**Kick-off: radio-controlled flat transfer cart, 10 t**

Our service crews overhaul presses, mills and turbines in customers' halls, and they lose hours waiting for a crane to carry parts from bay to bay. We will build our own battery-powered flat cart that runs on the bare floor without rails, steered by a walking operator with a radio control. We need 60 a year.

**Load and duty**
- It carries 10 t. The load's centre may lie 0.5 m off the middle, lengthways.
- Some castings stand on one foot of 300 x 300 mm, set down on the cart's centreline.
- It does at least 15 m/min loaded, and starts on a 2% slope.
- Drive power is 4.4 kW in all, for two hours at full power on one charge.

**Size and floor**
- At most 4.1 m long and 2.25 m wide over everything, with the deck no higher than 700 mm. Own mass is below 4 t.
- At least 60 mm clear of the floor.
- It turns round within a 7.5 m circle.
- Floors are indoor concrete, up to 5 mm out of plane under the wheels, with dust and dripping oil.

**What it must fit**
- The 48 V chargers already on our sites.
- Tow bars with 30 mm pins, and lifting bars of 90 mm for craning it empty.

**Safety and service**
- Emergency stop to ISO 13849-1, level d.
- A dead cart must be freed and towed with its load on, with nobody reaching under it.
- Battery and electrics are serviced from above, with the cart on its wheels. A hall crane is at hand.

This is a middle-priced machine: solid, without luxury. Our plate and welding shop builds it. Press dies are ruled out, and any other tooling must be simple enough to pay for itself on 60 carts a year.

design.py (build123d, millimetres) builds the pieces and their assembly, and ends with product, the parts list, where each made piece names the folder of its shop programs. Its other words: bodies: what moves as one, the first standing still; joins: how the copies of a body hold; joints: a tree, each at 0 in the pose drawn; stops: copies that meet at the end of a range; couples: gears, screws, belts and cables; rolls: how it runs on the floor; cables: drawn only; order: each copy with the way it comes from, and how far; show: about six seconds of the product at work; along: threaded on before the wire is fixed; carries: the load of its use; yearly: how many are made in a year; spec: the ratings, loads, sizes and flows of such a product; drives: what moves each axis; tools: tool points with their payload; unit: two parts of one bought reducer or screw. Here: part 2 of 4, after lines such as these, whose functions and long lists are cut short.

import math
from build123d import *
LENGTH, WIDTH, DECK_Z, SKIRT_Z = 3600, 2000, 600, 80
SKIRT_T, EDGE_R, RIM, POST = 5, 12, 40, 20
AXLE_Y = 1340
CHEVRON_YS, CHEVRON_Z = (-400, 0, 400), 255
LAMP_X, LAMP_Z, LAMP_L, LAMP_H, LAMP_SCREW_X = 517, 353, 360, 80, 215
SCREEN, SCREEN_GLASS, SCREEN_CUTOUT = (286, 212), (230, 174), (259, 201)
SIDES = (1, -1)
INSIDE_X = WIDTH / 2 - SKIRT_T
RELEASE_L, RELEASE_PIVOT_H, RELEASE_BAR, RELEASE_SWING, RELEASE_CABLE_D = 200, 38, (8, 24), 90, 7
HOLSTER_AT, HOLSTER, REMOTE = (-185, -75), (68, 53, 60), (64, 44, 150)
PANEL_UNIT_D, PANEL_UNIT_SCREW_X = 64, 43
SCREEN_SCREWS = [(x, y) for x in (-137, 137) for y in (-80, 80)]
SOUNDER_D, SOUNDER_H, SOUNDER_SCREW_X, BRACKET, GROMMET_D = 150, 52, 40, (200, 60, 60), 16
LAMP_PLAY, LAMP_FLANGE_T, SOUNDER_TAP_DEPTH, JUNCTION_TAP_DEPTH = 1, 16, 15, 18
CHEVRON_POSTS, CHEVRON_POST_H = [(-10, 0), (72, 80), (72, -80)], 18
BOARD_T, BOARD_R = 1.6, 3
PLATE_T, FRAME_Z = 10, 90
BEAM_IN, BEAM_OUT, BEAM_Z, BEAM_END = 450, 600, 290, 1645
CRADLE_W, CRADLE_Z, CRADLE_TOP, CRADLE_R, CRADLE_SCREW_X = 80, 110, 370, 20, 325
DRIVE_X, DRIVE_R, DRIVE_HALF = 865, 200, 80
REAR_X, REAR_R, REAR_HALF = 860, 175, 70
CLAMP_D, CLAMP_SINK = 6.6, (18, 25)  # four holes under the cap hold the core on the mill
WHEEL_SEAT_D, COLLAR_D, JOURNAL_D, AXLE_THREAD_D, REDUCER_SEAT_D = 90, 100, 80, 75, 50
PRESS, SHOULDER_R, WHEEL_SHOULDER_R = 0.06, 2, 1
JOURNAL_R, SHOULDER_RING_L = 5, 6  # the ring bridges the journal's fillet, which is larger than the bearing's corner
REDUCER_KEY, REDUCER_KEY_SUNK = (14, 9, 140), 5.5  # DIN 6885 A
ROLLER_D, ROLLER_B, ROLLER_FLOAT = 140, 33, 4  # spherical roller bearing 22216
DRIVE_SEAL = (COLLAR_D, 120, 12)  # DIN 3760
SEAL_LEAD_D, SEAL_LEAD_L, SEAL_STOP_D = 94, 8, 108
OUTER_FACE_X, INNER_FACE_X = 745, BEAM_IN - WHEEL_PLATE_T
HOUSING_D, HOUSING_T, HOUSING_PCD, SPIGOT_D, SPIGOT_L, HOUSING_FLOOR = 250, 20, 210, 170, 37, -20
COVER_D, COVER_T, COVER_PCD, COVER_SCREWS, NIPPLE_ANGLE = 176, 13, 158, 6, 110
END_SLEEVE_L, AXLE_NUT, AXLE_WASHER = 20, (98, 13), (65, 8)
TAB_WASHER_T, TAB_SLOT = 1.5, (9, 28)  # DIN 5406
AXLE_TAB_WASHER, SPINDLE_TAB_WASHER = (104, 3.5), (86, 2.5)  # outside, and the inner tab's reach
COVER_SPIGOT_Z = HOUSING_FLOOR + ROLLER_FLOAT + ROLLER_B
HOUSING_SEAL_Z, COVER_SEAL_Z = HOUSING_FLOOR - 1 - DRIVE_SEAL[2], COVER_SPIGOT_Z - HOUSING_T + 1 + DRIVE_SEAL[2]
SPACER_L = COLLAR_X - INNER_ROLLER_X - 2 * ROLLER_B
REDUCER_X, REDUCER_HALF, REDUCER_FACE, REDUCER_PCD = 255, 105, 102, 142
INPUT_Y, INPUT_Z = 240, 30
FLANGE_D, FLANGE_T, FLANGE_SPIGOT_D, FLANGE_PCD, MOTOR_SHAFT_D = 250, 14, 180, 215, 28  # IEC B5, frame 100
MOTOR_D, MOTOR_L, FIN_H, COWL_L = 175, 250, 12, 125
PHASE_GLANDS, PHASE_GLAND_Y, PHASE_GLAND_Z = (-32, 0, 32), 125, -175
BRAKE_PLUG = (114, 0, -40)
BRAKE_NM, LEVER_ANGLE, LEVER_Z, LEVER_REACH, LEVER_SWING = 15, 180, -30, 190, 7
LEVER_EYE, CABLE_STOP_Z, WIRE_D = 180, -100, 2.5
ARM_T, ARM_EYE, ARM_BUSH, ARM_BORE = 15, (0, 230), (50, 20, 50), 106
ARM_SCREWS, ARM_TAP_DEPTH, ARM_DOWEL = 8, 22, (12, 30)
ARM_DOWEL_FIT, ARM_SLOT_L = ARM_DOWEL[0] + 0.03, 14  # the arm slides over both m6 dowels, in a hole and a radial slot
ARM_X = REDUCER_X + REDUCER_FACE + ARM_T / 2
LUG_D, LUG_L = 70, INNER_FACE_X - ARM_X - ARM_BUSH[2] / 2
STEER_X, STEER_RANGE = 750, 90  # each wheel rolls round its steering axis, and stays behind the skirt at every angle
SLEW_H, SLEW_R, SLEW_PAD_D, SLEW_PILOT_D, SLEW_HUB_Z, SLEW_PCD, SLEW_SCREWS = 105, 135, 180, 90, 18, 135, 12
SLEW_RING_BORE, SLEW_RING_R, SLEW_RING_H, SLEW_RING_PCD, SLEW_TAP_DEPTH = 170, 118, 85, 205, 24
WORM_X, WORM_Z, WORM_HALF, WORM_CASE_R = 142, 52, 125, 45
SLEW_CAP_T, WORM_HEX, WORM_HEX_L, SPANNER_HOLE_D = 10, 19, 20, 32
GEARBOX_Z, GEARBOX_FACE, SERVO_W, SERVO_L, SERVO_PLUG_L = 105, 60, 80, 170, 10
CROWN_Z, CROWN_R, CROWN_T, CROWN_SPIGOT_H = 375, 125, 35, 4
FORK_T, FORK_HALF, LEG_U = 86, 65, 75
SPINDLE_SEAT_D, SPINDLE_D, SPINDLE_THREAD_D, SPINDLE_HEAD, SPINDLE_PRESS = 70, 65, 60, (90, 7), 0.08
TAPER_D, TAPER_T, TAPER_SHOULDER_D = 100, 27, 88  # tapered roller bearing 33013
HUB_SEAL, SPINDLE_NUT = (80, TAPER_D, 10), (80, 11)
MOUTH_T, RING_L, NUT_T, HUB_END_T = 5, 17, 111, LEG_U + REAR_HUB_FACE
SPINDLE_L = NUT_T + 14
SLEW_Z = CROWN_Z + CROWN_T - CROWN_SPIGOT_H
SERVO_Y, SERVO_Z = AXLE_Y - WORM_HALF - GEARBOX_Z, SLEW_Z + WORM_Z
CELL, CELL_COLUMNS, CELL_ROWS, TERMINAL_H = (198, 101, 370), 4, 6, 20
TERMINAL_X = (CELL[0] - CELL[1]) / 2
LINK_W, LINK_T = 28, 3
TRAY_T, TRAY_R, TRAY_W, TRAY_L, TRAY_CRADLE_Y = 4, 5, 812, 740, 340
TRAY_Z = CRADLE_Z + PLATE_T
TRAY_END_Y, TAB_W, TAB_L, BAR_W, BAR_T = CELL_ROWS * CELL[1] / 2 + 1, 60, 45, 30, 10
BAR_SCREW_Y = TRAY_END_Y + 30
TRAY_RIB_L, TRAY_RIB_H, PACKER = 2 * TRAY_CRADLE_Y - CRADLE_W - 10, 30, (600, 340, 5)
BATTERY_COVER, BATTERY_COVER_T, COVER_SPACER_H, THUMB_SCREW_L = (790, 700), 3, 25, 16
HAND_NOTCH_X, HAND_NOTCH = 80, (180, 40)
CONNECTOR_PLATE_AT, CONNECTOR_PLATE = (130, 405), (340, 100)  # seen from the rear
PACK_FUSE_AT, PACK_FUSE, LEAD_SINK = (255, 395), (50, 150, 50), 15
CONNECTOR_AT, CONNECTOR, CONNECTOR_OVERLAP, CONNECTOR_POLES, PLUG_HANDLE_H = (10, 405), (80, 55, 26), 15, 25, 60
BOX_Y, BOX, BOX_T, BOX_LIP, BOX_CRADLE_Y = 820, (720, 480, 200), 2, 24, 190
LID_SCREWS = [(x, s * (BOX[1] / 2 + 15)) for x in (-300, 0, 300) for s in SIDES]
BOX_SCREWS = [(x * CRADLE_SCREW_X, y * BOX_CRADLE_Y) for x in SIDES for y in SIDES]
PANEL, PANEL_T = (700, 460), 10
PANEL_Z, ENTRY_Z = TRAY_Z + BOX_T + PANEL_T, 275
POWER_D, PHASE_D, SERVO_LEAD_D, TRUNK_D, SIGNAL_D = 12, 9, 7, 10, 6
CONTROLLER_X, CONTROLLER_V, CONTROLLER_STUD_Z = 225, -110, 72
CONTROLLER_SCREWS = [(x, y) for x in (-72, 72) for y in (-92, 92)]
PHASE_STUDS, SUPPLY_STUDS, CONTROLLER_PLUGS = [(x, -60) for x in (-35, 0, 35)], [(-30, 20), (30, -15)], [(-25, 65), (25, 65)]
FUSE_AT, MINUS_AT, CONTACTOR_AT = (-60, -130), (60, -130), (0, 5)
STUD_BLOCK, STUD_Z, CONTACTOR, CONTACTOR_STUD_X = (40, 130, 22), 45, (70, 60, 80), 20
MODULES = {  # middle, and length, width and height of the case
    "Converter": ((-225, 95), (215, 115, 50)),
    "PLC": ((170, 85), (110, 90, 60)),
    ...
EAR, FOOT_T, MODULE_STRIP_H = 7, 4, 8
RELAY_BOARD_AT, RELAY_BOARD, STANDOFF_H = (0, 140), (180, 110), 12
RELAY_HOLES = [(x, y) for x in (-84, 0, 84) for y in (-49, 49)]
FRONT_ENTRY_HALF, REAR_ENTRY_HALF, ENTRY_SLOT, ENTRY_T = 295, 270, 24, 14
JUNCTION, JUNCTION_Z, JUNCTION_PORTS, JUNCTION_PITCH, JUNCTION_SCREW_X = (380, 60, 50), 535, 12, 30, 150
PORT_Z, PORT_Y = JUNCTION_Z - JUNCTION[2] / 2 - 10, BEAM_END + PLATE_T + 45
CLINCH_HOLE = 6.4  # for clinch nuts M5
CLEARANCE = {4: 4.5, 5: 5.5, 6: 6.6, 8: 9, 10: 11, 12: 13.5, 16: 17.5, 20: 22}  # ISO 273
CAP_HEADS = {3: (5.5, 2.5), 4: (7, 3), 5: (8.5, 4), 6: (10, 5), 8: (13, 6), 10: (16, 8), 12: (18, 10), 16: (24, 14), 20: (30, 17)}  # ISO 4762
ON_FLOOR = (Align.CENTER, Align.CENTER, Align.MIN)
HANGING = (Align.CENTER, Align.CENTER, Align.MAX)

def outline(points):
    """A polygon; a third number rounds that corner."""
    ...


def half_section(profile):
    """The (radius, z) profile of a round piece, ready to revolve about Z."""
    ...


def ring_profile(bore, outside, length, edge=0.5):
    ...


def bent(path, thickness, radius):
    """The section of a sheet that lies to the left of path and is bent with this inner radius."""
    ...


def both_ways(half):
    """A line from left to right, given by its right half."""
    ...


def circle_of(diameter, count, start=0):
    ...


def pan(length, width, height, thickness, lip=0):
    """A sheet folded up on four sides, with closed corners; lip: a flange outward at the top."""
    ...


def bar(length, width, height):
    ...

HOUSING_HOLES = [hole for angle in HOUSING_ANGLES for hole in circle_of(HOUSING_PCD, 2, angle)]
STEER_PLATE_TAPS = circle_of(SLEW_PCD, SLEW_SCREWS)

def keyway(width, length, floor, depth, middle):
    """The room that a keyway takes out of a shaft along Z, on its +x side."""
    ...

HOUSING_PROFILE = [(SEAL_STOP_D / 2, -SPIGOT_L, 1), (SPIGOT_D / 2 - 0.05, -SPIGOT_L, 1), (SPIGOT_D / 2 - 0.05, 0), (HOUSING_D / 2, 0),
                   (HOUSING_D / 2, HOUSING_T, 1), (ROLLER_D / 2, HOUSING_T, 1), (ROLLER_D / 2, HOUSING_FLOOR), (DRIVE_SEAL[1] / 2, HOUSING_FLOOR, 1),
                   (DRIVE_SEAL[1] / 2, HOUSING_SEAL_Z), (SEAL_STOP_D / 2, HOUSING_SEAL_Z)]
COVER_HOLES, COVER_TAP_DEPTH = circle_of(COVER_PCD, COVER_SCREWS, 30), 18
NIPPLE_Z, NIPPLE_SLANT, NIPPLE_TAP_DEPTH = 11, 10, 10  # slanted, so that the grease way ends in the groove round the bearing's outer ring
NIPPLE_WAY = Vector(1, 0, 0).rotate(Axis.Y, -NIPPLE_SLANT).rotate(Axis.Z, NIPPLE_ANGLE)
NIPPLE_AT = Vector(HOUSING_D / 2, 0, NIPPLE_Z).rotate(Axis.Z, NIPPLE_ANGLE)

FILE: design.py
NIPPLE_SEAT = Plane(NIPPLE_AT + NIPPLE_WAY, z_dir=NIPPLE_WAY)
GREASE_D, GREASE_WAY_L = 5, (HOUSING_D - ROLLER_D) / 2 + 3


def make_bearing_housing():
    with BuildPart() as housing:
        revolve(half_section(HOUSING_PROFILE), Axis.Z)
        with Locations(*HOUSING_HOLES):
            Hole(CLEARANCE[20] / 2)
        with Locations(*[(x, y, HOUSING_T) for x, y in COVER_HOLES]):
            Hole(8 / 2, COVER_TAP_DEPTH)
        with Locations(NIPPLE_SEAT):
            Hole(8 / 2, NIPPLE_TAP_DEPTH + 1)
            Hole(GREASE_D / 2, GREASE_WAY_L + 1)
    return housing.part


COVER_PROFILE = [(DRIVE_SEAL[1] / 2, COVER_SPIGOT_Z - HOUSING_T, 1), (ROLLER_D / 2 - 0.05, COVER_SPIGOT_Z - HOUSING_T, 0.5), (ROLLER_D / 2 - 0.05, 0),
                 (COVER_D / 2, 0, 0.5), (COVER_D / 2, COVER_T, 1), (SEAL_STOP_D / 2, COVER_T, 1), (SEAL_STOP_D / 2, COVER_SEAL_Z), (DRIVE_SEAL[1] / 2, COVER_SEAL_Z)]


def make_bearing_cover():
    with BuildPart() as cover:
        revolve(half_section(COVER_PROFILE), Axis.Z)
        with Locations(*COVER_HOLES):
            Hole(CLEARANCE[8] / 2)
    return cover.part


def turned(profile):
    with BuildPart() as piece:
        revolve(half_section(profile), Axis.Z)
    return piece.part


LOCATING_RING_PROFILE = [(63, 0, 0.5), (ROLLER_D / 2 - 0.1, 0, 0.5), (ROLLER_D / 2 - 0.1, ROLLER_FLOAT - 0.2), (63, ROLLER_FLOAT - 0.2)]
SPACER_PROFILE = [(JOURNAL_D / 2 + 0.05, 0, 1), (SEAL_LEAD_D / 2, 0), (COLLAR_D / 2, SEAL_LEAD_L),  # the seals' lead-in of DIN 3760
                  (COLLAR_D / 2, SPACER_L - SEAL_LEAD_L), (SEAL_LEAD_D / 2, SPACER_L), (JOURNAL_D / 2 + 0.05, SPACER_L, 1)]
END_SLEEVE_PROFILE = ring_profile(JOURNAL_D + 0.1, COLLAR_D, END_SLEEVE_L, 1)
SHOULDER_RING_PROFILE = [(JOURNAL_D / 2 + 0.05, 0), (COLLAR_D / 2 - 0.5, 0, 0.5), (COLLAR_D / 2 - 0.5, SHOULDER_RING_L), (JOURNAL_D / 2 + 0.05, SHOULDER_RING_L, JOURNAL_R)]


def make_shoulder_ring():
    return turned(SHOULDER_RING_PROFILE)


def make_locating_ring():
    return turned(LOCATING_RING_PROFILE)


def make_axle_spacer():
    return turned(SPACER_PROFILE)


def make_end_sleeve():
    return turned(END_SLEEVE_PROFILE)


def make_axle_washer():
    with BuildPart() as washer:
        with BuildSketch():
            Circle(AXLE_WASHER[0] / 2)
            Circle(CLEARANCE[16] / 2, mode=Mode.SUBTRACT)
        extrude(amount=AXLE_WASHER[1])
    return washer.part


ARM_HOLES, ARM_DOWELS = circle_of(REDUCER_PCD, ARM_SCREWS, 180 / ARM_SCREWS), circle_of(REDUCER_PCD, 2)


def torque_arm_blank():
    with BuildPart() as arm:
        with BuildSketch():
            add(lever(REDUCER_PCD / 2 + 20, ARM_EYE, LUG_D / 2))
            Circle(ARM_BORE / 2, mode=Mode.SUBTRACT)
            with Locations(*ARM_HOLES):
                Circle(CLEARANCE[12] / 2, mode=Mode.SUBTRACT)
            with Locations(ARM_EYE):
                Circle(ARM_BUSH[0] / 2, mode=Mode.SUBTRACT)
        extrude(amount=ARM_T)
    return arm.part


def make_torque_arm():
    """On the reducer's face next to the bearing, so that its pull doesn't bend the axle's thin end; bolted on bare, blasted faces.
    One dowel locates it in a round hole; the other clocks it in a radial slot, which takes up the scatter of their distance."""
    with BuildPart() as arm:
        add(torque_arm_blank())
        with BuildSketch():
            with Locations(ARM_DOWELS[0]):
                Circle(ARM_DOWEL_FIT / 2)
            with Locations(ARM_DOWELS[1]):
                SlotOverall(ARM_SLOT_L, ARM_DOWEL_FIT)
        extrude(amount=ARM_T, mode=Mode.SUBTRACT)
    return arm.part


def lever(radius, eye, eye_radius):
    """A circle about the origin and one about eye, joined by their tangents."""
    way, spread = math.atan2(eye[1], eye[0]), math.acos((radius - eye_radius) / math.hypot(*eye))
    normals = [Vector(math.cos(way + s * spread), math.sin(way + s * spread)) for s in SIDES]
    along, end = Vector(*eye).normalized(), Vector(*eye)
    with BuildSketch() as shape:
        with BuildLine():
            ThreePointArc(normals[0] * radius, along * -radius, normals[1] * radius)
            ThreePointArc(end + normals[1] * eye_radius, end + along * eye_radius, end + normals[0] * eye_radius)
            for n in normals:
                Line(n * radius, end + n * eye_radius)
        make_face()
    return shape.sketch


# ======== Forks
SLEW_RING_TAPS = circle_of(SLEW_RING_PCD, SLEW_SCREWS)
CROWN_HOLES = SLEW_RING_TAPS[1:]  # none over the spindle, where the wheel's load presses the joint shut
CROWN_SPIGOT_D = SLEW_RING_BORE - 0.1
CROWN_DRAINS = [(-70, 0), (65, 25), (65, -25)]  # drain the ring's bore, and hold the crown on the mill


def make_fork_crown():
    """Overhangs the leg on every side, so that a fillet weld of 10 runs all round it."""
    with BuildPart() as crown:
        with BuildSketch():
            Circle(CROWN_R)
        extrude(amount=CROWN_T - CROWN_SPIGOT_H)
        with BuildSketch():
            Circle(CROWN_SPIGOT_D / 2)
        extrude(amount=CROWN_T)
        chamfer(crown.edges().sort_by(Axis.Z)[-1], 1)
        with Locations(*CROWN_HOLES):
            Hole(CLEARANCE[12] / 2)
        with Locations(*CROWN_DRAINS):
            Hole(CLAMP_D / 2)
    return crown.part


def make_fork_leg():
    """The origin is on the wheel's axle. Both faces are milled: the spindle's head bears on one, the seal ring on the other."""
    with BuildPart() as leg:
        with BuildSketch():
            Circle(FORK_HALF)
            Rectangle(2 * FORK_HALF, CROWN_Z - REAR_R, align=(Align.CENTER, Align.MIN))
        extrude(amount=FORK_T)
        Hole(SPINDLE_SEAT_D / 2)
        chamfer(leg.edges().filter_by(GeomType.CIRCLE).sort_by(SortBy.RADIUS)[:2], 1)
    return leg.part


SPINDLE_THREAD = (NUT_T - 1, SPINDLE_L)
SPINDLE_PROFILE = [
    (0, -FORK_T - SPINDLE_HEAD[1]), (SPINDLE_HEAD[0] / 2, -FORK_T - SPINDLE_HEAD[1], 1), (SPINDLE_HEAD[0] / 2, -FORK_T, 0.5),
    ((SPINDLE_SEAT_D + SPINDLE_PRESS) / 2, -FORK_T), ((SPINDLE_SEAT_D + SPINDLE_PRESS) / 2, -1, 1), (SPINDLE_D / 2 - 0.01, -1), (SPINDLE_D / 2 - 0.01, SPINDLE_THREAD[0] - 4, 1),
    (SPINDLE_THREAD_D / 2 - 1.5, SPINDLE_THREAD[0] - 4), (SPINDLE_THREAD_D / 2 - 1.5, SPINDLE_THREAD[0]),
    (SPINDLE_THREAD_D / 2, SPINDLE_THREAD[0]), (SPINDLE_THREAD_D / 2, SPINDLE_L, 1.5), (0, SPINDLE_L)]
SPINDLE_KEYWAY = (*TAB_SLOT, SPINDLE_THREAD_D / 2 - SPINDLE_TAB_WASHER[1] - 0.5, SPINDLE_TAB_WASHER[1] + 0.5, NUT_T - 4.5 + TAB_SLOT[1] / 2)
SEAL_RING_PROFILE = ring_profile(SPINDLE_D + 0.1, HUB_SEAL[0], RING_L, 1)


def make_spindle():
    """A rear wheel's stub axle."""
    with BuildPart() as spindle:
        revolve(half_section(SPINDLE_PROFILE), Axis.Z)
        add(keyway(*SPINDLE_KEYWAY), mode=Mode.SUBTRACT)
    return spindle.part


def make_seal_ring():
    return turned(SEAL_RING_PROFILE)


# ======== Battery and control box
TRAY_SCREWS = [(x * CRADLE_SCREW_X, y * TRAY_CRADLE_Y) for x in SIDES for y in SIDES]
BAR_SCREWS = [(x * CELL[0], y * BAR_SCREW_Y) for x in SIDES for y in SIDES]


def make_battery_tray():
    with BuildPart() as tray:
        extrude(Plane.XZ * bent(both_ways([(TRAY_W / 2, 0), (TRAY_W / 2, CELL[2])]), TRAY_T, TRAY_R), amount=TRAY_L / 2, both=True)
        with Locations(*TRAY_SCREWS):
            Hole(CLEARANCE[10] / 2)
        with BuildSketch(Plane.YZ):
            with Locations(*[(s * TRAY_CRADLE_Y, CELL[2] - 40) for s in SIDES]):
                Circle(15)  # for the crane's hooks
        extrude(amount=TRAY_W, both=True, mode=Mode.SUBTRACT)
    return tray.part


def make_tray_end():
    """Lies on its inner face; the two tabs take the hold-down bars."""
    half, root = TRAY_W / 2 - TRAY_T, CELL[2] - TRAY_T - TRAY_R
    with BuildPart() as end:
        extrude(outline(both_ways([(half - TRAY_R, 0), (half, TRAY_R), (half, root - 10)])), amount=TRAY_T)
        for s in SIDES:
            tab = bent([(root - 10, 0), (CELL[2], 0), (CELL[2], TAB_L)], TRAY_T, TRAY_R)
            extrude(Plane.YZ.offset(s * CELL[0]) * tab, amount=TAB_W / 2, both=True)
            with Locations(Plane((s * CELL[0], CELL[2], BAR_SCREW_Y - TRAY_END_Y), z_dir=(0, 1, 0))):
                Hole(CLEARANCE[8] / 2, TRAY_T)
    return end.part


CONNECTOR_SCREWS = [(s * 14, 0) for s in SIDES]


def ears(at, length):
    return [(at[0] + s * (length / 2 + EAR), at[1]) for s in SIDES]


PACK_FUSE_TAPS, CONNECTOR_TAPS = ears(PACK_FUSE_AT, PACK_FUSE[0]), [(CONNECTOR_AT[0] + x, CONNECTOR_AT[1] + y) for x, y in CONNECTOR_SCREWS]


def make_connector_plate():
    """Welded on the tray's rear end, so that no screw comes near a cell; it carries the pack's fuse and socket."""
    with BuildPart() as plate:
        with BuildSketch():
            with Locations(CONNECTOR_PLATE_AT):
                RectangleRounded(*CONNECTOR_PLATE, 5)
        extrude(amount=-PLATE_T)
        with Locations(*PACK_FUSE_TAPS, *CONNECTOR_TAPS):
            Hole(5 / 2)
    return plate.part


def make_tray_rib():
    return bar(TRAY_RIB_L, PLATE_T, TRAY_RIB_H)


def make_cell_packer():
    """Takes up the room beside the cells that the tray's bend leaves."""
    with BuildPart() as packer:
        with BuildSketch():
            RectangleRounded(*PACKER[:2], 5)
        extrude(amount=PACKER[2])
    return packer.part


def make_battery_cover():
    """Keeps hatch, tools and fingers off the terminals; it is open all round for the cells' gas. A hand passes its notch to the battery's plug."""
    with BuildPart() as cover:
        with BuildSketch():
            RectangleRounded(*BATTERY_COVER, 10)
            with Locations((HAND_NOTCH_X, BATTERY_COVER[1] / 2)):
                RectangleRounded(HAND_NOTCH[0], 2 * HAND_NOTCH[1], 10, mode=Mode.SUBTRACT)
            with Locations(*BAR_SCREWS):
                Circle(CLEARANCE[8] / 2, mode=Mode.SUBTRACT)
        extrude(amount=BATTERY_COVER_T)
    return cover.part


def slotted_bar(length, width, thickness, hole):
    """A flat link with round ends and two short slots, length apart."""
    with BuildPart() as link:
        with BuildSketch():
            SlotCenterToCenter(length, width)
            with GridLocations(length, 0, 2, 1):
                SlotCenterToCenter(2, hole, mode=Mode.SUBTRACT)
        extrude(amount=thickness)
    return link.part


def make_hold_down_bar():
    return slotted_bar(2 * BAR_SCREW_Y, BAR_W, BAR_T, CLEARANCE[8])


def make_cell_link():
    return slotted_bar(CELL[1], LINK_W, LINK_T, CLEARANCE[10])


def make_control_box():
    """Drip-proof under its overhanging lid, not sealed."""
    with BuildPart() as box:
        add(pan(*BOX, BOX_T, BOX_LIP))
        with BuildSketch():
            with Locations(*BOX_SCREWS):
                Circle(CLEARANCE[10] / 2)
            with Locations(*LID_SCREWS):
                Circle(CLINCH_HOLE / 2)
        extrude(amount=BOX[2], mode=Mode.SUBTRACT)
        for way, half in ((1, FRONT_ENTRY_HALF), (-1, REAR_ENTRY_HALF)):
            with BuildSketch(Plane.XZ):
                with Locations((0, ENTRY_Z - TRAY_Z)):
                    SlotOverall(2 * half - 30, ENTRY_SLOT)
                    with GridLocations(2 * half, 0, 2, 1):
                        Circle(CLEARANCE[5] / 2)
            extrude(amount=way * BOX[1], mode=Mode.SUBTRACT)
    return box.part


LID = (BOX[0] + 2 * BOX_LIP + 12, BOX[1] + 2 * BOX_LIP + 12, 18)


def make_box_lid():
    with BuildPart() as lid:
        add(pan(*LID, BOX_T))
        with Locations(*LID_SCREWS):
            Hole(CLEARANCE[5] / 2)
    return lid.part


PANEL_TAPS = [*((s * CONTROLLER_X + x, CONTROLLER_V + y) for s in SIDES for x, y in CONTROLLER_SCREWS),
              *(p for at in (FUSE_AT, MINUS_AT) for p in ears(at, STUD_BLOCK[0])), *ears(CONTACTOR_AT, CONTACTOR[0]),
              *(p for at, size in MODULES.values() for p in ears(at, size[0]))]
STANDOFF_TAPS = [(RELAY_BOARD_AT[0] + x, RELAY_BOARD_AT[1] + y) for x, y in RELAY_HOLES]


def make_mounting_panel():
    """Thick aluminium: it spreads the controllers' heat into the box and the frame."""
    with BuildPart() as panel:
        with BuildSketch():
            RectangleRounded(*PANEL, 10)
            for places, diameter in ((BOX_SCREWS, CLEARANCE[10]), (PANEL_TAPS, 5), (STANDOFF_TAPS, 3)):
                with Locations(*places):
                    Circle(diameter / 2, mode=Mode.SUBTRACT)
        extrude(amount=PANEL_T)
    return panel.part


def make_relay_board():
    with BuildPart() as board:
        with BuildSketch():
            RectangleRounded(*RELAY_BOARD, BOARD_R)
            with Locations(*RELAY_HOLES):
                Circle(3.2 / 2, mode=Mode.SUBTRACT)
        extrude(amount=BOARD_T)
    return board.part


# ======== Bought: fasteners, bearings and seals ========
def screw(head, d, length, socket, depth):
    """head: its profile from the shank's top round to the axis."""
    with BuildPart() as piece:
        revolve(half_section([(0, -length), (d / 2, -length, d / 12), *head]), Axis.Z)
        with BuildSketch(Plane.XY.offset(head[-1][1])):
            RegularPolygon(socket / 2, 6, major_radius=False)
        extrude(amount=-depth, mode=Mode.SUBTRACT)
    return piece.part


def make_cap_screw(d, length):
    head, socket = CAP_HEADS[d]
    return screw([(d / 2, 0), (head / 2, 0), (head / 2, d, d / 10), (0, d)], d, length, socket, 0.55 * d)


def make_sunk_screw(d, length):
    return screw([(d / 2, -0.62 * d), (1.12 * d, 0), (0, 0)], d, length, 0.6 * d, 0.4 * d)


def make_button_screw(d, length):
    return screw([(d / 2, 0), (0.875 * d, 0), (0.875 * d, 0.08 * d), (0.7 * d, 0.35 * d), (0.38 * d, 0.55 * d), (0, 0.55 * d)], d, length, 0.62 * d, 0.35 * d)


def make_hexagon_bolt(length):
    """M12"""
    with BuildPart() as bolt:
        with BuildSketch():
            RegularPolygon(9, 6, major_radius=False)
        extrude(amount=7.5)
        revolve(half_section([(0, -length), (6, -length, 0.6), (6, 0), (0, 0)]), Axis.Z)
    return bolt.part


def make_dowel(d, length):
    return turned([(0, 0), (d / 2, 0, d / 10), (d / 2, length, d / 10), (0, length)])


def make_thumb_screw():
    """Set by hand, so that no tool comes near the terminals and the cover isn't crushed."""
    return turned([(0, -THUMB_SCREW_L), (4, -THUMB_SCREW_L, 0.6), (4, 0), (12, 0, 1), (12, 10, 1), (0, 10)])


def make_hexagon(d, flats, height=5):
    """A panel nut or a tapped spacer."""
    with BuildPart() as nut:
        with BuildSketch():
            RegularPolygon(flats / 2, 6, major_radius=False)
            Circle(d / 2, mode=Mode.SUBTRACT)
        extrude(amount=height)
    return nut.part


def make_lock_nut(d, outside, height):
    with BuildPart() as nut:
        revolve(half_section(ring_profile(d, outside, height)), Axis.Z)
        with PolarLocations(outside / 2, 4):
            Box(6, 7, height, align=ON_FLOOR, mode=Mode.SUBTRACT)
    return nut.part


def make_tab_washer(d, outside, reach, nut_d):
    """The inner tab lies in the shaft's keyway; one outer tab is bent up into a slot of the nut."""
    with BuildPart() as washer:
        with BuildSketch():
            Circle(outside / 2)
            Circle(d / 2 + 0.1, mode=Mode.SUBTRACT)
            with Locations((d / 2, 0)):
                Rectangle(2 * reach, 8)
        extrude(amount=TAB_WASHER_T)
        with Locations((1.5 - nut_d / 2, 0)):
            Box(TAB_WASHER_T, 6, 7, align=ON_FLOOR)
    return washer.part


def make_clinch_nut():
    return turned([(2.5, -0.9), (3.2, -0.9), (3.2, 0), (4.35, 0), (4.35, 2), (2.5, 2)])


def make_weld_post():
    return turned([(0, 0), (10, 0), (10, 2), (4.5, 2), (4.5, CHEVRON_POST_H), (2, CHEVRON_POST_H), (2, 4), (0, 4)])


def make_standoff():
    with BuildPart() as post:
        with BuildSketch():
            RegularPolygon(2.75, 6, major_radius=False)
        extrude(amount=STANDOFF_H)
        Cylinder(1.5, 6, align=HANGING)
        with Locations((0, 0, STANDOFF_H)):
            Hole(1.5, 8)
    return post.part


def make_key(width, height, length):
    with BuildPart() as key:
        with BuildSketch():
            SlotOverall(length, width)
        extrude(amount=height)
    return key.part


def make_grease_nipple(d):
    with BuildPart() as nipple:
        revolve(half_section([(0, -6), (d / 2, -6), (d / 2, 4), (2.2, 6), (2.2, 8), (3.25, 9.5), (2.2, 12), (0, 12)]), Axis.Z)
        with BuildSketch():
            RegularPolygon(d / 2 + 0.5, 6, major_radius=False)
        extrude(amount=4)
    return nipple.part


def make_lip_seal(shaft, outside, width):
    r, rim = shaft / 2, outside / 2
    return turned([(rim, 0), (rim, width), (r + 2, width), (r, 3), (r, 2), (r + 2, 2), (r + 4, width - 2), (rim - 2, width - 2), (rim - 2, 0)])


def make_roller_outer():
    r = ROLLER_D / 2
    return turned([(r - 8.5, 0), (r, 0, 1.5), (r, ROLLER_B, 1.5), (r - 8.5, ROLLER_B), (r - 6.5, ROLLER_B - 11), (r - 6.5, 11)])


def make_roller_inner():
    """The inner ring with its two rows of rollers."""
    r, race = JOURNAL_D / 2, ROLLER_D / 2 - 6.55
    row = [(r, 0, 1.5), (r + 9, 0), (r + 9, 2.2), (race - 1.6, 2.2), (race, 11), (race, 15), (r + 11, 15)]
    return turned(row + [(p[0], ROLLER_B - p[1], *p[2:]) for p in row[::-1]])


def make_taper_cup():
    r = TAPER_D / 2
    return turned([(r - 2.7, 6), (r, 6, 0.5), (r, TAPER_T, 1), (r - 6.9, TAPER_T)])


def make_taper_cone():
    """The cone with its rollers; its back is at z = 0."""
    r, race = SPINDLE_D / 2, TAPER_D / 2 - 2.75
    return turned([(r, 0, 1), (r + 8, 0), (r + 8, 2), (race + 0.4, 4), (race - 3.8, TAPER_T - 2), (r + 4, TAPER_T - 2), (r + 4, TAPER_T), (r, TAPER_T, 1)])


def make_arm_bush():
    return turned(ring_profile(ARM_BUSH[1] + 0.2, ARM_BUSH[0], ARM_BUSH[2]))


# ======== Bought: reducer and brake motor
FLANGE_HOLES = circle_of(FLANGE_PCD, 4, 45)
INPUT_FACE = Plane((0, INPUT_Y, INPUT_Z), x_dir=(1, 0, 0), z_dir=(0, -1, 0))
GEAR_R = 95


def make_reducer_case():
    """Its output lies along x, its input along y."""
    with BuildPart() as case:
        extrude(Plane.YZ * outline([(-115, -112, 50), (190, -112, 30), (190, 135, 30), (-115, 135, 50)]), amount=REDUCER_FACE - 8, both=True)
        with BuildSketch(Plane.YZ):
            Circle(REDUCER_PCD / 2 + 16)
        extrude(amount=REDUCER_FACE, both=True)
        revolve(INPUT_FACE * half_section([(0, 0), (FLANGE_D / 2, 0), (FLANGE_D / 2, 18), (80, 18), (80, 55), (0, 55)]), Axis(INPUT_FACE.origin, INPUT_FACE.z_dir))
        extrude(Plane.YZ * outline([(-103, -100, 40), (178, -100, 20), (178, 123, 20), (-103, 123, 40)]), amount=REDUCER_FACE - 26, both=True, mode=Mode.SUBTRACT)
        with Locations(Plane.YZ):
            Hole(35.05)
            for spots, d, depth in ((ARM_HOLES, 12, ARM_TAP_DEPTH), (ARM_DOWELS, ARM_DOWEL[0], ARM_DOWEL[1] - ARM_T + 2)):
                with Locations(*[(x, y, s * (REDUCER_FACE - depth / 2)) for s in SIDES for x, y in spots]):
                    Cylinder(d / 2, depth, mode=Mode.SUBTRACT)
        with Locations(INPUT_FACE):
            Cylinder(FLANGE_SPIGOT_D / 2 + 0.03, 5, align=ON_FLOOR, mode=Mode.SUBTRACT)
            Cylinder(25.05, 70, align=ON_FLOOR, mode=Mode.SUBTRACT)
            Cylinder(32, 14, align=ON_FLOOR, mode=Mode.SUBTRACT)
            with Locations(*FLANGE_HOLES):
                Cylinder(12 / 2, 18, align=ON_FLOOR, mode=Mode.SUBTRACT)
    return case.part


def make_reducer_output():
    bore = REDUCER_SEAT_D / 2
    half = [(bore, -REDUCER_HALF, SHOULDER_R + 0.5), (35, -REDUCER_HALF), (35, -75.9), (42, -75.9), (42, -25), (GEAR_R, -25)]
    with BuildPart() as shaft:
        revolve(half_section(half + [(p[0], -p[1], *p[2:]) for p in half[::-1]]), Axis.Z)
        with BuildSketch():
            Rectangle(bore + REDUCER_KEY[1] - REDUCER_KEY_SUNK + 0.3, REDUCER_KEY[0], align=(Align.MIN, Align.CENTER))
        extrude(amount=REDUCER_HALF, both=True, mode=Mode.SUBTRACT)
    return shaft.part


def make_reducer_input():
    tip = INPUT_Y - math.sqrt((GEAR_R + 1) ** 2 - (INPUT_Z - 15) ** 2)
    with BuildPart() as pinion:
        revolve(half_section([(MOTOR_SHAFT_D / 2, 6, 0.5), (30, 6), (30, 13.9), (25, 13.9), (25, 62.1), (30, 62.1), (30, 70), (20, 70), (20, tip - 30), (15, tip), (0, tip), (0, 64), (MOTOR_SHAFT_D / 2, 64)]), Axis.Z)
        Box(MOTOR_SHAFT_D / 2 + 3.3, 8, 64, align=(Align.MIN, Align.CENTER, Align.MIN), mode=Mode.SUBTRACT)
    return pinion.part


def make_motor_stator():
    """The finned case with its winding; the flange's face is at z = 0, the terminal box toward +y."""
    r, tail = MOTOR_D / 2, -MOTOR_L
    with BuildPart() as case:
        revolve(half_section([(15.05, 4), (FLANGE_SPIGOT_D / 2, 4, 0.5), (FLANGE_SPIGOT_D / 2, 0), (FLANGE_D / 2, 0), (FLANGE_D / 2, -FLANGE_T), (r, -FLANGE_T),
                              (r, tail), (15.05, tail), (15.05, tail + 20), (75, tail + 20), (75, tail + 55), (50.6, tail + 55), (50.6, -55), (75, -55), (75, -20), (15.05, -20)]), Axis.Z)
        with BuildSketch(Plane.XY.offset(-35)):
            for start in (-30, 150, 240):
                with PolarLocations(r + 4, 6, start + 5, 60):
                    Rectangle(2 * FIN_H - 8, 4)
        extrude(amount=tail + 35)
        with Locations((0, PHASE_GLAND_Y - 8, PHASE_GLAND_Z + 75)):
            Box(110, 70, 120)
        with Locations(*[(x, PHASE_GLAND_Y, PHASE_GLAND_Z) for x in PHASE_GLANDS]):
            Cylinder(11, 16, align=ON_FLOOR)
        with Locations(*FLANGE_HOLES):
            Hole(14.5 / 2)
    return case.part


def make_motor_rotor():
    tail, end = -MOTOR_L, -MOTOR_L - COWL_L - 20
    with BuildPart() as rotor:
        revolve(half_section([(0, 60), (MOTOR_SHAFT_D / 2, 60, 1), (MOTOR_SHAFT_D / 2, 4), (15, 4), (15, -20.1), (20, -20.1), (20, -55), (50, -55), (50, tail + 55), (20, tail + 55),
                              (20, tail + 20.1), (15, tail + 20.1), (15, tail), (12.5, tail), (12.5, tail - COWL_L + 10), (5, tail - COWL_L + 10), (5, end), (0, end)]), Axis.Z)
        with Locations((0, 0, 10)):
            Box(MOTOR_SHAFT_D / 2 + 3, 8, 45, align=(Align.MIN, Align.CENTER, Align.MIN))
    return rotor.part


BRAKE_PINS, BRAKE_SPRINGS = circle_of(136, 3, 30), circle_of(100, 3, 90)


def make_brake_disc():
    """The friction disc on its toothed hub; like all the tail's parts, z = 0 is the motor's end shield."""
    return turned([(12.5, -1), (24, -1), (24, -0.1), (60, -0.1), (60, -9.9), (24, -9.9), (24, -17), (12.5, -17)])


def make_brake_plate():
    with BuildPart() as plate:
        revolve(half_section([(30, -10), (76, -10), (76, -18), (30, -18)]), Axis.Z)
        with Locations(*BRAKE_PINS):
            Hole(5)
    return plate.part


def make_brake_coil():
    """The coil's body, 0.3 behind the pressure plate, on three guide pins, with the bracket on which the release cable's sheath stands."""
    with BuildPart() as coil:
        revolve(half_section([(26, -18.3), (76, -18.3), (76, -60, 2), (26, -60)]), Axis.Z)
        with Locations(*BRAKE_PINS):
            Cylinder(5, 66, align=HANGING)
        with Locations(*[(x, y, -18) for x, y in BRAKE_SPRINGS]):
            Cylinder(6.5, 25, align=HANGING, mode=Mode.SUBTRACT)
        with Locations(Plane(BRAKE_PLUG, z_dir=(1, 0, 0))):
            Cylinder(7, 40, align=HANGING)
        side = Plane.XZ.rotated((0, 0, LEVER_ANGLE))
        extrude(side * outline([(70, -50), (113, -50), (LEVER_EYE - 10, CABLE_STOP_Z + 12), (LEVER_REACH, CABLE_STOP_Z + 12), (LEVER_REACH, CABLE_STOP_Z),
                                (LEVER_EYE - 15, CABLE_STOP_Z), (108, -60), (70, -60)]), amount=5, both=True)
        with Locations(Rot(0, 0, LEVER_ANGLE) * Pos(LEVER_EYE, 0, CABLE_STOP_Z)):
            Hole(WIRE_D / 2 + 0.25)
    return coil.part


def make_brake_spring():
    return turned([(4, -18), (6, -18), (6, -43), (4, -43)])


def make_brake_lever():
    """The release, for towing: a yoke that is pinned to both sides of the coil, and the arm that the cable pulls."""
    with BuildPart() as release:
        with BuildSketch(Plane.XY.offset(LEVER_Z)):
            Circle(83)
            Circle(79, mode=Mode.SUBTRACT)
            with Locations((-8, 0)):
                Rectangle(100, 200, align=(Align.MIN, Align.CENTER), mode=Mode.INTERSECT)
        extrude(amount=8, both=True)
        with Locations(*[Plane((0, s * 76, LEVER_Z), z_dir=(0, s, 0)) for s in SIDES]):
            Cylinder(4, 9, align=ON_FLOOR)
        with Locations(Plane((81, 0, LEVER_Z), z_dir=(1, 0, 0))):
            Cylinder(5, LEVER_REACH - 81, align=ON_FLOOR)
    return release.part


def make_motor_fan():
    with BuildPart() as fan:
        revolve(half_section([(12.5, -72), (76, -72), (76, -75), (22, -80), (22, -105), (12.5, -105)]), Axis.Z)
        with BuildSketch(Plane.XY.offset(-74)):
            with PolarLocations(48, 8):
                Rectangle(54, 3)
        extrude(amount=-30)
    return fan.part


def make_fan_cowl():
    """Sits on the fins' tips: air comes in through its slots and leaves between the fins."""
    r = MOTOR_D / 2 + FIN_H
    with BuildPart() as cowl:
        revolve(half_section([(r, 20), (r + 1.5, 20), (r + 1.5, -COWL_L, 12), (8, -COWL_L), (8, 1.5 - COWL_L), (r, 1.5 - COWL_L, 11)]), Axis.Z)
        with PolarLocations(60, 24):
            Box(44, 7, 3 * COWL_L, mode=Mode.SUBTRACT)
        with Locations(Plane(BRAKE_PLUG, z_dir=(1, 0, 0))):
            Hole(8, 30)
        with BuildSketch(Plane.YZ.rotated((0, 0, LEVER_ANGLE))):
            with Locations((0, LEVER_Z - 9)):
                SlotOverall(54, 12, rotation=90)
        extrude(amount=LEVER_REACH, mode=Mode.SUBTRACT)
    return cowl.part


def make_encoder():
    return turned([(5.05, 0), (29, 0), (29, -33, 2), (8, -33), (8, -45), (0, -45), (0, -22), (5.05, -22)])


# ======== Bought: slewing drive with its gearbox and servo motor
WORM_R, WORM_SHAFT_R, WORM_L, PINION_R, RACE_Z = WORM_X - SLEW_RING_R - 0.5, 20, 120, 15, 50


def race(radius):
    """The ball race between hub and ring, upward."""
    return [(radius, RACE_Z - 8), (radius + 7, RACE_Z), (radius, RACE_Z + 8)]


def make_slew_case():
    """The fixed hub with the worm's housing; z = 0 is the ring's face, and the three grease nipples point down, toward the arch."""
    hub, room, roof, top, pilot = SLEW_RING_BORE / 2 - 0.05, SLEW_RING_R + 0.5, SLEW_RING_H + 0.05, WORM_Z + WORM_CASE_R, SLEW_PILOT_D / 2 - 0.03
    worm = Plane((WORM_X, 0, WORM_Z), z_dir=(0, 1, 0))
    with BuildPart() as case:
        with Locations(worm):
            Cylinder(WORM_CASE_R - 1, 2 * WORM_HALF)
        Cylinder(SLEW_R - 5, SLEW_H, align=ON_FLOOR, mode=Mode.SUBTRACT)
        revolve(half_section([(30, SLEW_HUB_Z), (hub, SLEW_HUB_Z), *race(hub), (hub, roof), (room, roof), (room, 12), (SLEW_R, 12), (SLEW_R, top), (SLEW_PAD_D / 2, top),
                              (SLEW_PAD_D / 2, SLEW_H), (pilot, SLEW_H), (pilot, SLEW_H + 5, 1), (30, SLEW_H + 5)]), Axis.Z)
        with Locations(*[(WORM_X, y, WORM_Z - WORM_CASE_R + 3) for y in (-100, 0, 100)]):
            Cylinder(3.5, 14, align=HANGING)
        with Locations(worm):
            Hole(WORM_SHAFT_R + 0.05)
            Cylinder(WORM_R + 2.5, WORM_L + 0.2, mode=Mode.SUBTRACT)
        with Locations(*STEER_PLATE_TAPS):
            Hole(CLEARANCE[12] / 2)
    return case.part

def make_slew_ring():
    bore = SLEW_RING_BORE / 2
    with BuildPart() as ring:
        revolve(half_section([(bore, 0, 1), (SLEW_RING_R, 0, 1), (SLEW_RING_R, SLEW_RING_H), (bore, SLEW_RING_H), *race(bore)[::-1]]), Axis.Z)
        with Locations(*SLEW_RING_TAPS):
            Cylinder(12 / 2, SLEW_TAP_DEPTH, align=ON_FLOOR, mode=Mode.SUBTRACT)
    return ring.part


def make_slew_worm():
    """With the gearbox's output shaft on its +z end, and on the other a hexagon for turning it by hand."""
    tail, tip = -WORM_HALF - SLEW_CAP_T, WORM_HALF + GEARBOX_Z - PINION_R - 1
    with BuildPart() as worm:
        revolve(half_section([(0, tail), (WORM_SHAFT_R, tail), (WORM_SHAFT_R, -WORM_L / 2), (WORM_R, -WORM_L / 2), (WORM_R, WORM_L / 2), (WORM_SHAFT_R, WORM_L / 2),
                              (WORM_SHAFT_R, tip, 4), (0, tip)]), Axis.Z)
        with BuildSketch(Plane.XY.offset(tail)):
            RegularPolygon(WORM_HEX / 2, 6, major_radius=False)
        extrude(amount=-WORM_HEX_L)
    return worm.part


def make_slew_cap():
    return turned([(WORM_SHAFT_R + 0.05, 0), (WORM_CASE_R - 1, 0), (WORM_CASE_R - 1, SLEW_CAP_T, 2), (WORM_SHAFT_R + 0.05, SLEW_CAP_T)])


SERVO_FACE = Plane((GEARBOX_FACE, 0, GEARBOX_Z), x_dir=(0, 1, 0), z_dir=(1, 0, 0))


def make_steering_gearbox():
    """Its output lies along z, its input along x."""
    with BuildPart() as gearbox:
        Cylinder(WORM_CASE_R - 1, GEARBOX_Z, align=ON_FLOOR)
        with BuildSketch(SERVO_FACE):
            RectangleRounded(2 * WORM_CASE_R, 2 * WORM_CASE_R, 8)
        extrude(amount=-GEARBOX_FACE - WORM_CASE_R)
        Cylinder(WORM_SHAFT_R + 0.05, GEARBOX_Z, align=ON_FLOOR, mode=Mode.SUBTRACT)
        with Locations(SERVO_FACE):
            Cylinder(PINION_R + 0.05, GEARBOX_FACE + 25, align=HANGING, mode=Mode.SUBTRACT)
    return gearbox.part


def make_steering_stator():
    """The servo's case, with its encoder and driver in the tail and their plug block on its end."""
    with BuildPart() as case:
        with BuildSketch():
            RectangleRounded(SERVO_W, SERVO_W, 10)
        extrude(amount=SERVO_L)
        with Locations((0, 0, SERVO_L)):
            Box(36, 20, SERVO_PLUG_L, align=ON_FLOOR)
        revolve(half_section([(0, 0), (9.55, 0), (9.55, 19.9), (22.5, 19.9), (22.5, 100.1), (9.55, 100.1), (9.55, 121), (0, 121)]), Axis.Z, mode=Mode.SUBTRACT)
    return case.part


def make_steering_rotor():
    """With the gearbox's input pinion."""
    tip = -GEARBOX_FACE - 10
    return turned([(0, tip), (PINION_R, tip), (PINION_R, -2), (9.5, -2), (9.5, 20), (22, 20), (22, 100), (9.5, 100), (9.5, 120), (0, 120)])


# ======== Bought: electrics ========
def make_lamp():
    """The skirt's inner face is at z = 0, the lens toward +z."""
    with BuildPart() as lamp:
        with BuildSketch():
            SlotOverall(LAMP_L - 2 * LAMP_PLAY, LAMP_H - 2 * LAMP_PLAY)
        extrude(amount=SKIRT_T + 2)
        fillet(lamp.edges().group_by(Axis.Z)[-1], 1.5)
        with BuildSketch():
            RectangleRounded(2 * LAMP_SCREW_X + 30, LAMP_H + 16, 20)
        extrude(amount=-LAMP_FLANGE_T)
        with BuildSketch():
            SlotOverall(LAMP_L, LAMP_H)
        extrude(amount=-35)
        with GridLocations(2 * LAMP_SCREW_X, 0, 2, 1):
            Hole(6 / 2)
    return lamp.part


def make_screen():
    with BuildPart() as screen:
        with BuildSketch():
            RectangleRounded(*SCREEN, 4)
        extrude(amount=8)
        chamfer(screen.edges().group_by(Axis.Z)[-1], 1.5)
        with BuildSketch():
            RectangleRounded(SCREEN_CUTOUT[0] - 2, SCREEN_CUTOUT[1] - 2, 3)
        extrude(amount=-44)
        with Locations((0, 0, 8)):
            Box(SCREEN_GLASS[0] + 2, SCREEN_GLASS[1] + 2, 3, align=HANGING, mode=Mode.SUBTRACT)
        with Locations(*SCREEN_SCREWS):
            Cylinder(4 / 2, 6.5, align=ON_FLOOR, mode=Mode.SUBTRACT)
    return screen.part


def make_screen_glass():
    with BuildPart() as glass:
        Box(*SCREEN_GLASS, 2, align=ON_FLOOR)
    return glass.part


BARREL_L = 48


def panel_part(d, head):
    """A threaded barrel behind the panel, whose face is at z = 0."""
    return turned([(0, -BARREL_L), (d / 2 - 2, -BARREL_L), (d / 2 - 2, -18), (d / 2, -18), (d / 2, 0), *head, (0, head[-1][1])])


def make_stop_button():
    return panel_part(22, [(14.5, 0), (14.5, 6), (9, 6), (9, 10), (15, 10), (15, 16), (9, 20)])


def make_start_button():
    return panel_part(22, [(14.5, 0), (14.5, 16, 1), (11.5, 16), (11.5, 22, 2)])


def make_key_switch():
    with BuildPart() as switch:
        add(panel_part(22, [(14.5, 0), (14.5, 14, 1)]))
        with Locations((0, 0, 14)):
            Box(2.5, 20, 24, align=ON_FLOOR)
    return switch.part


def make_antenna():
    return panel_part(22, [(25, 0), (25, 12), (20, 18)])


def make_sensor():
    return panel_part(30, [(18, 0), (18, 3, 1)])


STUD_X, STUD_BACK, UNIT_BACK, UNIT_FLANGE_T = 15, 62, 45, 5
STUD_COVER_L, STUD_COVER_GRIP, STUD_COVER_T = 50, 10, 2


def panel_unit(studs=True):
    """A flanged body, with two studs and a spigot for their cover behind it."""
    with BuildPart() as unit:
        with BuildSketch():
            RectangleRounded(2 * PANEL_UNIT_SCREW_X + 16, 80, 8)
            with GridLocations(2 * PANEL_UNIT_SCREW_X, 0, 2, 1):
                Circle(CLEARANCE[5] / 2, mode=Mode.SUBTRACT)
        extrude(amount=UNIT_FLANGE_T)
        Cylinder(PANEL_UNIT_D / 2, UNIT_BACK - STUD_COVER_GRIP, align=HANGING)
        Cylinder(PANEL_UNIT_D / 2 - STUD_COVER_T, UNIT_BACK, align=HANGING)
        if studs:
            with GridLocations(2 * STUD_X, 0, 2, 1):
                Cylinder(5, STUD_BACK, align=HANGING)
    return unit.part


def make_stud_cover(lead):
    """Pushed on to the back of a unit round its two leads; it passes the niche's hole with it."""
    with BuildPart() as cover:
        Cylinder(PANEL_UNIT_D / 2, STUD_COVER_L, align=HANGING)
        Cylinder(PANEL_UNIT_D / 2 - STUD_COVER_T, STUD_COVER_L - STUD_COVER_T, align=HANGING, mode=Mode.SUBTRACT)
        with GridLocations(2 * STUD_X, 0, 2, 1):
            Hole(lead / 2 + 0.25)
    return cover.part


def make_release_base():
    """The lever lies along +y on the front block and swings out to the rear one, where its ratchet holds it. Both wires come up through a slot."""
    (thick, wide), pivot = RELEASE_BAR, RELEASE_PIVOT_H
    with BuildPart() as base:
        add(panel_unit(studs=False))
        extrude(Plane.YZ * outline([(-wide, 0), (32, 0), (32, pivot - wide / 2), (wide / 2, pivot + 20, 5), (-wide, pivot + 20, 5)]), amount=thick / 2 + 5, both=True)
        extrude(Plane.YZ * outline([(-wide / 2, pivot - wide / 2), (40, pivot - wide / 2), (40, pivot + 30), (-wide / 2, pivot + 30)]), amount=thick / 2 + 0.2, both=True, mode=Mode.SUBTRACT)
        with GridLocations(0, 2 * STUD_X, 1, 2):
            Cylinder(RELEASE_CABLE_D / 2 + 2.5, STUD_BACK, align=HANGING)
            Cylinder(WIRE_D / 2 + 0.25, STUD_BACK, align=HANGING, mode=Mode.SUBTRACT)
        with Locations((0, 0, pivot - wide / 2)):
            Box(WIRE_D + 1.5, 2 * STUD_X + 8, pivot - wide / 2 + UNIT_BACK - 5, align=HANGING, mode=Mode.SUBTRACT)
        with Locations(Plane.YZ):
            with Locations((0, pivot)):
                Cylinder(4, thick + 14)
    return base.part


def make_release_lever():
    """The origin is on its pivot."""
    thick, wide = RELEASE_BAR
    with BuildPart() as handle:
        with BuildSketch(Plane.YZ):
            Circle(wide / 2 - 0.1)
            Rectangle(RELEASE_L / 2, wide, align=(Align.MIN, Align.CENTER))
            Circle(4.05, mode=Mode.SUBTRACT)
        extrude(amount=thick / 2, both=True)
        revolve(Plane.XY * outline([(0, RELEASE_L / 2 - 10), (wide / 2 + 1, RELEASE_L / 2 - 10), (wide / 2 + 1, RELEASE_L, 6), (0, RELEASE_L)]), Axis.Y)
    return handle.part


def make_isolator():
    with BuildPart() as isolator:
        add(panel_unit())
        Cylinder(30, 20, align=ON_FLOOR)
        Box(14, 60, 42, align=ON_FLOOR)
    return isolator.part


def make_charging_socket():
    with BuildPart() as socket:
        add(panel_unit())
        Cylinder(31, 34, align=ON_FLOOR)
        with Locations((0, 0, 34)):
            with GridLocations(2 * STUD_X, 0, 2, 1):
                Hole(8, 28)
    return socket.part


def make_remote():
    with BuildPart() as remote:
        Box(*REMOTE, align=ON_FLOOR)
        fillet(remote.edges().filter_by(Axis.Z), 10)
        with Locations(Plane.XZ.offset(REMOTE[1] / 2).shift_origin((0, -REMOTE[1] / 2, 118))):
            with GridLocations(26, 20, 2, 3):
                Cylinder(7, 2, align=ON_FLOOR)
        with Locations((12, 0, REMOTE[2])):
            Cylinder(12, 12, align=ON_FLOOR)
    return remote.part


def make_sounder():
    with BuildPart() as sounder:
        revolve(half_section([(0, 3), (12, 3), (12, 0), (52, 0), (52, 20), (SOUNDER_D / 2, SOUNDER_H - 4), (SOUNDER_D / 2, SOUNDER_H), (70, SOUNDER_H), (20, 25), (0, 32)]), Axis.Z)
        with GridLocations(2 * SOUNDER_SCREW_X, 0, 2, 1):
            Cylinder(5 / 2, SOUNDER_TAP_DEPTH, align=ON_FLOOR, mode=Mode.SUBTRACT)
    return sounder.part


def make_grommet(hole, bore, wall):
    r = hole / 2
    return turned([(bore / 2, -2), (r + 2, -2, 1), (r + 2, 0), (r, 0), (r, wall), (r + 1, wall), (r, wall + 2), (bore / 2, wall + 2)])


PORT_XS = [(k - (JUNCTION_PORTS - 1) / 2) * JUNCTION_PITCH for k in range(JUNCTION_PORTS)]


def make_junction_box():
    """Its back is at z = 0, its sockets point to -y."""
    with BuildPart() as junction:
        with BuildSketch():
            RectangleRounded(JUNCTION[0], JUNCTION[2], 5)
        extrude(amount=JUNCTION[1])
        with Locations(*[Plane((x, PORT_Z - JUNCTION_Z, PORT_Y - BEAM_END - PLATE_T), z_dir=(0, 1, 0)) for x in PORT_XS]):
            Cylinder(8, 11, align=ON_FLOOR)
        with GridLocations(2 * JUNCTION_SCREW_X, 0, 2, 1):
            Cylinder(6 / 2, JUNCTION_TAP_DEPTH, align=ON_FLOOR, mode=Mode.SUBTRACT)
    return junction.part


def make_cell():
    with BuildPart() as cell:
        with BuildSketch():
            RectangleRounded(CELL[0], CELL[1], 5)
        extrude(amount=CELL[2])
        with Locations((0, 0, CELL[2])):
            Cylinder(14, 8, align=ON_FLOOR)
            with GridLocations(2 * TERMINAL_X, 0, 2, 1):
                Cylinder(13, TERMINAL_H, align=ON_FLOOR)
                Cylinder(10 / 2, TERMINAL_H, align=ON_FLOOR, mode=Mode.SUBTRACT)
    return cell.part


LUG_REACH, LUG_RISE = 45, 7


def make_cable_lug():
    with BuildPart() as lug:
        with BuildSketch():
            with Locations((8, 0)):
                SlotOverall(38, 22)
            Circle(CLEARANCE[10] / 2, mode=Mode.SUBTRACT)
        extrude(amount=LINK_T)
        with Locations(Plane((LUG_REACH, 0, LUG_RISE), z_dir=(1, 0, 0))):
            Cylinder(7, 25, align=HANGING)
    return lug.part


def eared(length, width, height):
    """A case with a screw ear at each end."""
    with BuildPart() as case:
        with BuildSketch():
            RectangleRounded(length, width, 3)
        extrude(amount=height)
        with BuildSketch():
            SlotCenterToCenter(length + 2 * EAR, 11)
            with Locations(*ears((0, 0), length)):
                Circle(CLEARANCE[5] / 2, mode=Mode.SUBTRACT)
        extrude(amount=FOOT_T)
    return case.part


def make_module(name):
    length, width, height = MODULES[name][1]
    with BuildPart() as module:
        add(eared(length, width, height))
        with Locations((0, 0, height)):
            Box(length - 10, 14, MODULE_STRIP_H, align=ON_FLOOR)
    return module.part


FUSE_STUDS, MINUS_STUDS, BRIDGE_W = (-35, 35), (-48, -16, 16, 48), 22


def make_stud_block(studs):
    """An insulating base whose studs are bridged by a fuse link or a bus bar."""
    with BuildPart() as block:
        add(eared(*STUD_BLOCK))
        with Locations((0, 0, STUD_BLOCK[2])):
            Box(BRIDGE_W, studs[-1] - studs[0] + BRIDGE_W, 8, align=ON_FLOOR)
        with Locations(*[(0, y) for y in studs]):
            Cylinder(5, STUD_Z, align=ON_FLOOR)
    return block.part


def make_fuse_cover():
    """Pushed on over the main fuse; the leads come in from above."""
    inside = (BRIDGE_W, FUSE_STUDS[1] - FUSE_STUDS[0] + BRIDGE_W, STUD_Z - STUD_BLOCK[2] + 10)
    with BuildPart() as cover:
        Box(inside[0] + 2 * STUD_COVER_T, inside[1] + 2 * STUD_COVER_T, inside[2] + STUD_COVER_T, align=ON_FLOOR)
        Box(*inside, align=ON_FLOOR, mode=Mode.SUBTRACT)
        with Locations(*[(0, y) for y in FUSE_STUDS]):
            Hole(POWER_D / 2 + 1)
    return cover.part


def make_pack_fuse():
    """The holder with its lid on; a lead enters at each end."""
    with BuildPart() as holder:
        add(eared(*PACK_FUSE))
        with Locations(*[Plane((0, s * PACK_FUSE[1] / 2, PACK_FUSE[2] / 2), z_dir=(0, s, 0)) for s in SIDES]):
            Hole(POWER_D / 2 + 0.5, LEAD_SINK)
    return holder.part


def connector_half(way):
    """The housing of two contacts; its leads enter from this way along x."""
    with BuildPart() as housing:
        Box(*CONNECTOR, align=ON_FLOOR)
        fillet(housing.edges().filter_by(Axis.X), 3)
        with Locations(*[Plane((way * CONNECTOR[0] / 2, s * CONNECTOR_POLES / 2, CONNECTOR[2] / 2), z_dir=(way, 0, 0)) for s in SIDES]):
            Hole(POWER_D / 2 + 0.5, LEAD_SINK)
    return housing.part


PLUG_NOSE, PLUG_GRIP = (CONNECTOR_OVERLAP, CONNECTOR[1] - 8, CONNECTOR[2] - 8), 0.04


def make_battery_socket():
    with BuildPart() as socket:
        add(connector_half(1))
        with Locations(((CONNECTOR_OVERLAP - CONNECTOR[0]) / 2, 0, CONNECTOR[2] / 2)):
            Box(*PLUG_NOSE[:2], PLUG_NOSE[2] - PLUG_GRIP, mode=Mode.SUBTRACT)
        with Locations(*CONNECTOR_SCREWS):
            Hole(CLEARANCE[5] / 2)
    return socket.part


def make_battery_plug():
    """With its pull handle, which stands up under the battery cover's notch."""
    with BuildPart() as plug:
        add(connector_half(-1))
        with Locations(((CONNECTOR[0] + CONNECTOR_OVERLAP) / 2, 0, CONNECTOR[2] / 2)):
            Box(*PLUG_NOSE)
        with BuildSketch(Plane.XY.offset(CONNECTOR[2] / 2)):
            with Locations((0, (CONNECTOR[1] + PLUG_HANDLE_H) / 2 - 5)):
                RectangleRounded(CONNECTOR[0] - 4, PLUG_HANDLE_H, 10)
                RectangleRounded(CONNECTOR[0] - 24, PLUG_HANDLE_H - 20, 5, mode=Mode.SUBTRACT)
        extrude(amount=6, both=True)
    return plug.part


def make_contactor():
    with BuildPart() as contactor:
        add(eared(*CONTACTOR))
        with GridLocations(2 * CONTACTOR_STUD_X, 0, 2, 1):
            Cylinder(5, CONTACTOR[2] + 15, align=ON_FLOOR)
    return contactor.part


def make_motor_controller():
    with BuildPart() as controller:
        with BuildSketch():
            RectangleRounded(160, 200, 6)
            with Locations(*CONTROLLER_SCREWS):
                Circle(CLEARANCE[5] / 2, mode=Mode.SUBTRACT)
        extrude(amount=FOOT_T)
        with BuildSketch():
            RectangleRounded(130, 172, 10)
        extrude(amount=CONTROLLER_STUD_Z - 14)
        with Locations(*PHASE_STUDS, *SUPPLY_STUDS):
            Cylinder(6, CONTROLLER_STUD_Z, align=ON_FLOOR)
        with Locations(*CONTROLLER_PLUGS):
            Box(36, 18, CONTROLLER_STUD_Z, align=ON_FLOOR)
    return controller.part


def make_gland_plate(half, entries):
    with BuildPart() as plate:
        with BuildSketch():
            RectangleRounded(2 * half + 24, ENTRY_SLOT + 20, 6)
            for x, d in [*entries, (half, 5), (-half, 5)]:
                with Locations((x, 0)):
                    Circle(d / 2 + 0.25 * (abs(x) < half), mode=Mode.SUBTRACT)
        extrude(amount=ENTRY_T)
    return plate.part


# ======== Where the copies stand: left before right, front before rear ========
X, Y, Z = Vector(1, 0, 0), Vector(0, 1, 0), Vector(0, 0, 1)
ENDS = (-1, 1)
OVER = Rot(180, 0, 0)


def at(origin, z, x):
    return Plane(origin, x_dir=x, z_dir=z).location


def lengthwise(x, y=0, z=0):
    """A plate drawn in y and z, thick toward +x."""
    return at((x, y, z), X, Y)


def crosswise(y, thickness, x=0, z=0, side=1):
    """A plate drawn in x and z, its middle at y."""
    return at((x, y + side * thickness / 2, z), -side * Y, side * X)


def outward(end, x, z, depth=0):
    """A place on the front (-1) or the rear (1), this far behind the skirt's face."""
    return at((x, end * (LENGTH / 2 - depth), z), end * Y, -end * X)


def on_axle(side, x, way=1):
    return at((side * x, -AXLE_Y, DRIVE_R), way * side * X, Z)


def each(frames, spots=((0, 0),), z=0, turn=Location()):
    return [frame * Pos(x, y, z) * turn for frame in frames for x, y in spots]


def up(z):
    return [Pos(0, 0, z)]


HOUSINGS = [frame for s in SIDES for frame in (on_axle(s, OUTER_FACE_X), on_axle(s, INNER_FACE_X, -1))]
ROLLERS = [frame * Pos(0, 0, HOUSING_FLOOR + ROLLER_FLOAT / (1 + k % 2)) for k, frame in enumerate(HOUSINGS)]
DRIVE_WHEELS = [on_axle(s, DRIVE_X) for s in SIDES]
REDUCERS = [Pos(s * REDUCER_X, -AXLE_Y, DRIVE_R) for s in SIDES]
MOTORS = [frame * INPUT_FACE.location for frame in REDUCERS]
TAILS = [frame * Pos(0, 0, -MOTOR_L) * Rot(0, 0, turn) for frame, turn in zip(MOTORS, (180, 0))]  # both release levers point outward
BRAKE_LEVERS = each(TAILS, turn=Rot(0, 0, LEVER_ANGLE))
EYE_Y, EYE_Z = ARM_EYE[0] - AXLE_Y, DRIVE_R + ARM_EYE[1]
EYES = [at((s * (ARM_X + ARM_BUSH[2] / 2), EYE_Y, EYE_Z), -s * X, Z) for s in SIDES]
SLEWS = [at((s * STEER_X, AXLE_Y, SLEW_Z), Z, s * X) for s in SIDES]
WORMS = [at((s * (STEER_X + WORM_X), AXLE_Y, SERVO_Z), -Y, -s * X) for s in SIDES]
GEARBOXES = each(WORMS, z=WORM_HALF)
SERVOS = [frame * SERVO_FACE.location for frame in GEARBOXES]
SPINDLES = [at((s * (REAR_X - LEG_U), AXLE_Y, REAR_R), s * X, Z) for s in SIDES]
TAPERS = [frame * seat for frame in SPINDLES for seat in (Pos(0, 0, RING_L), Pos(0, 0, NUT_T) * OVER)]
REAR_WHEELS = each(SPINDLES, z=LEG_U)
CHEVRONS = [at((s * INSIDE_X, y, CHEVRON_Z), -s * X, Y) for s in SIDES for y in CHEVRON_YS]
LAMPS = [outward(e, s * LAMP_X, LAMP_Z) for e in ENDS for s in SIDES]
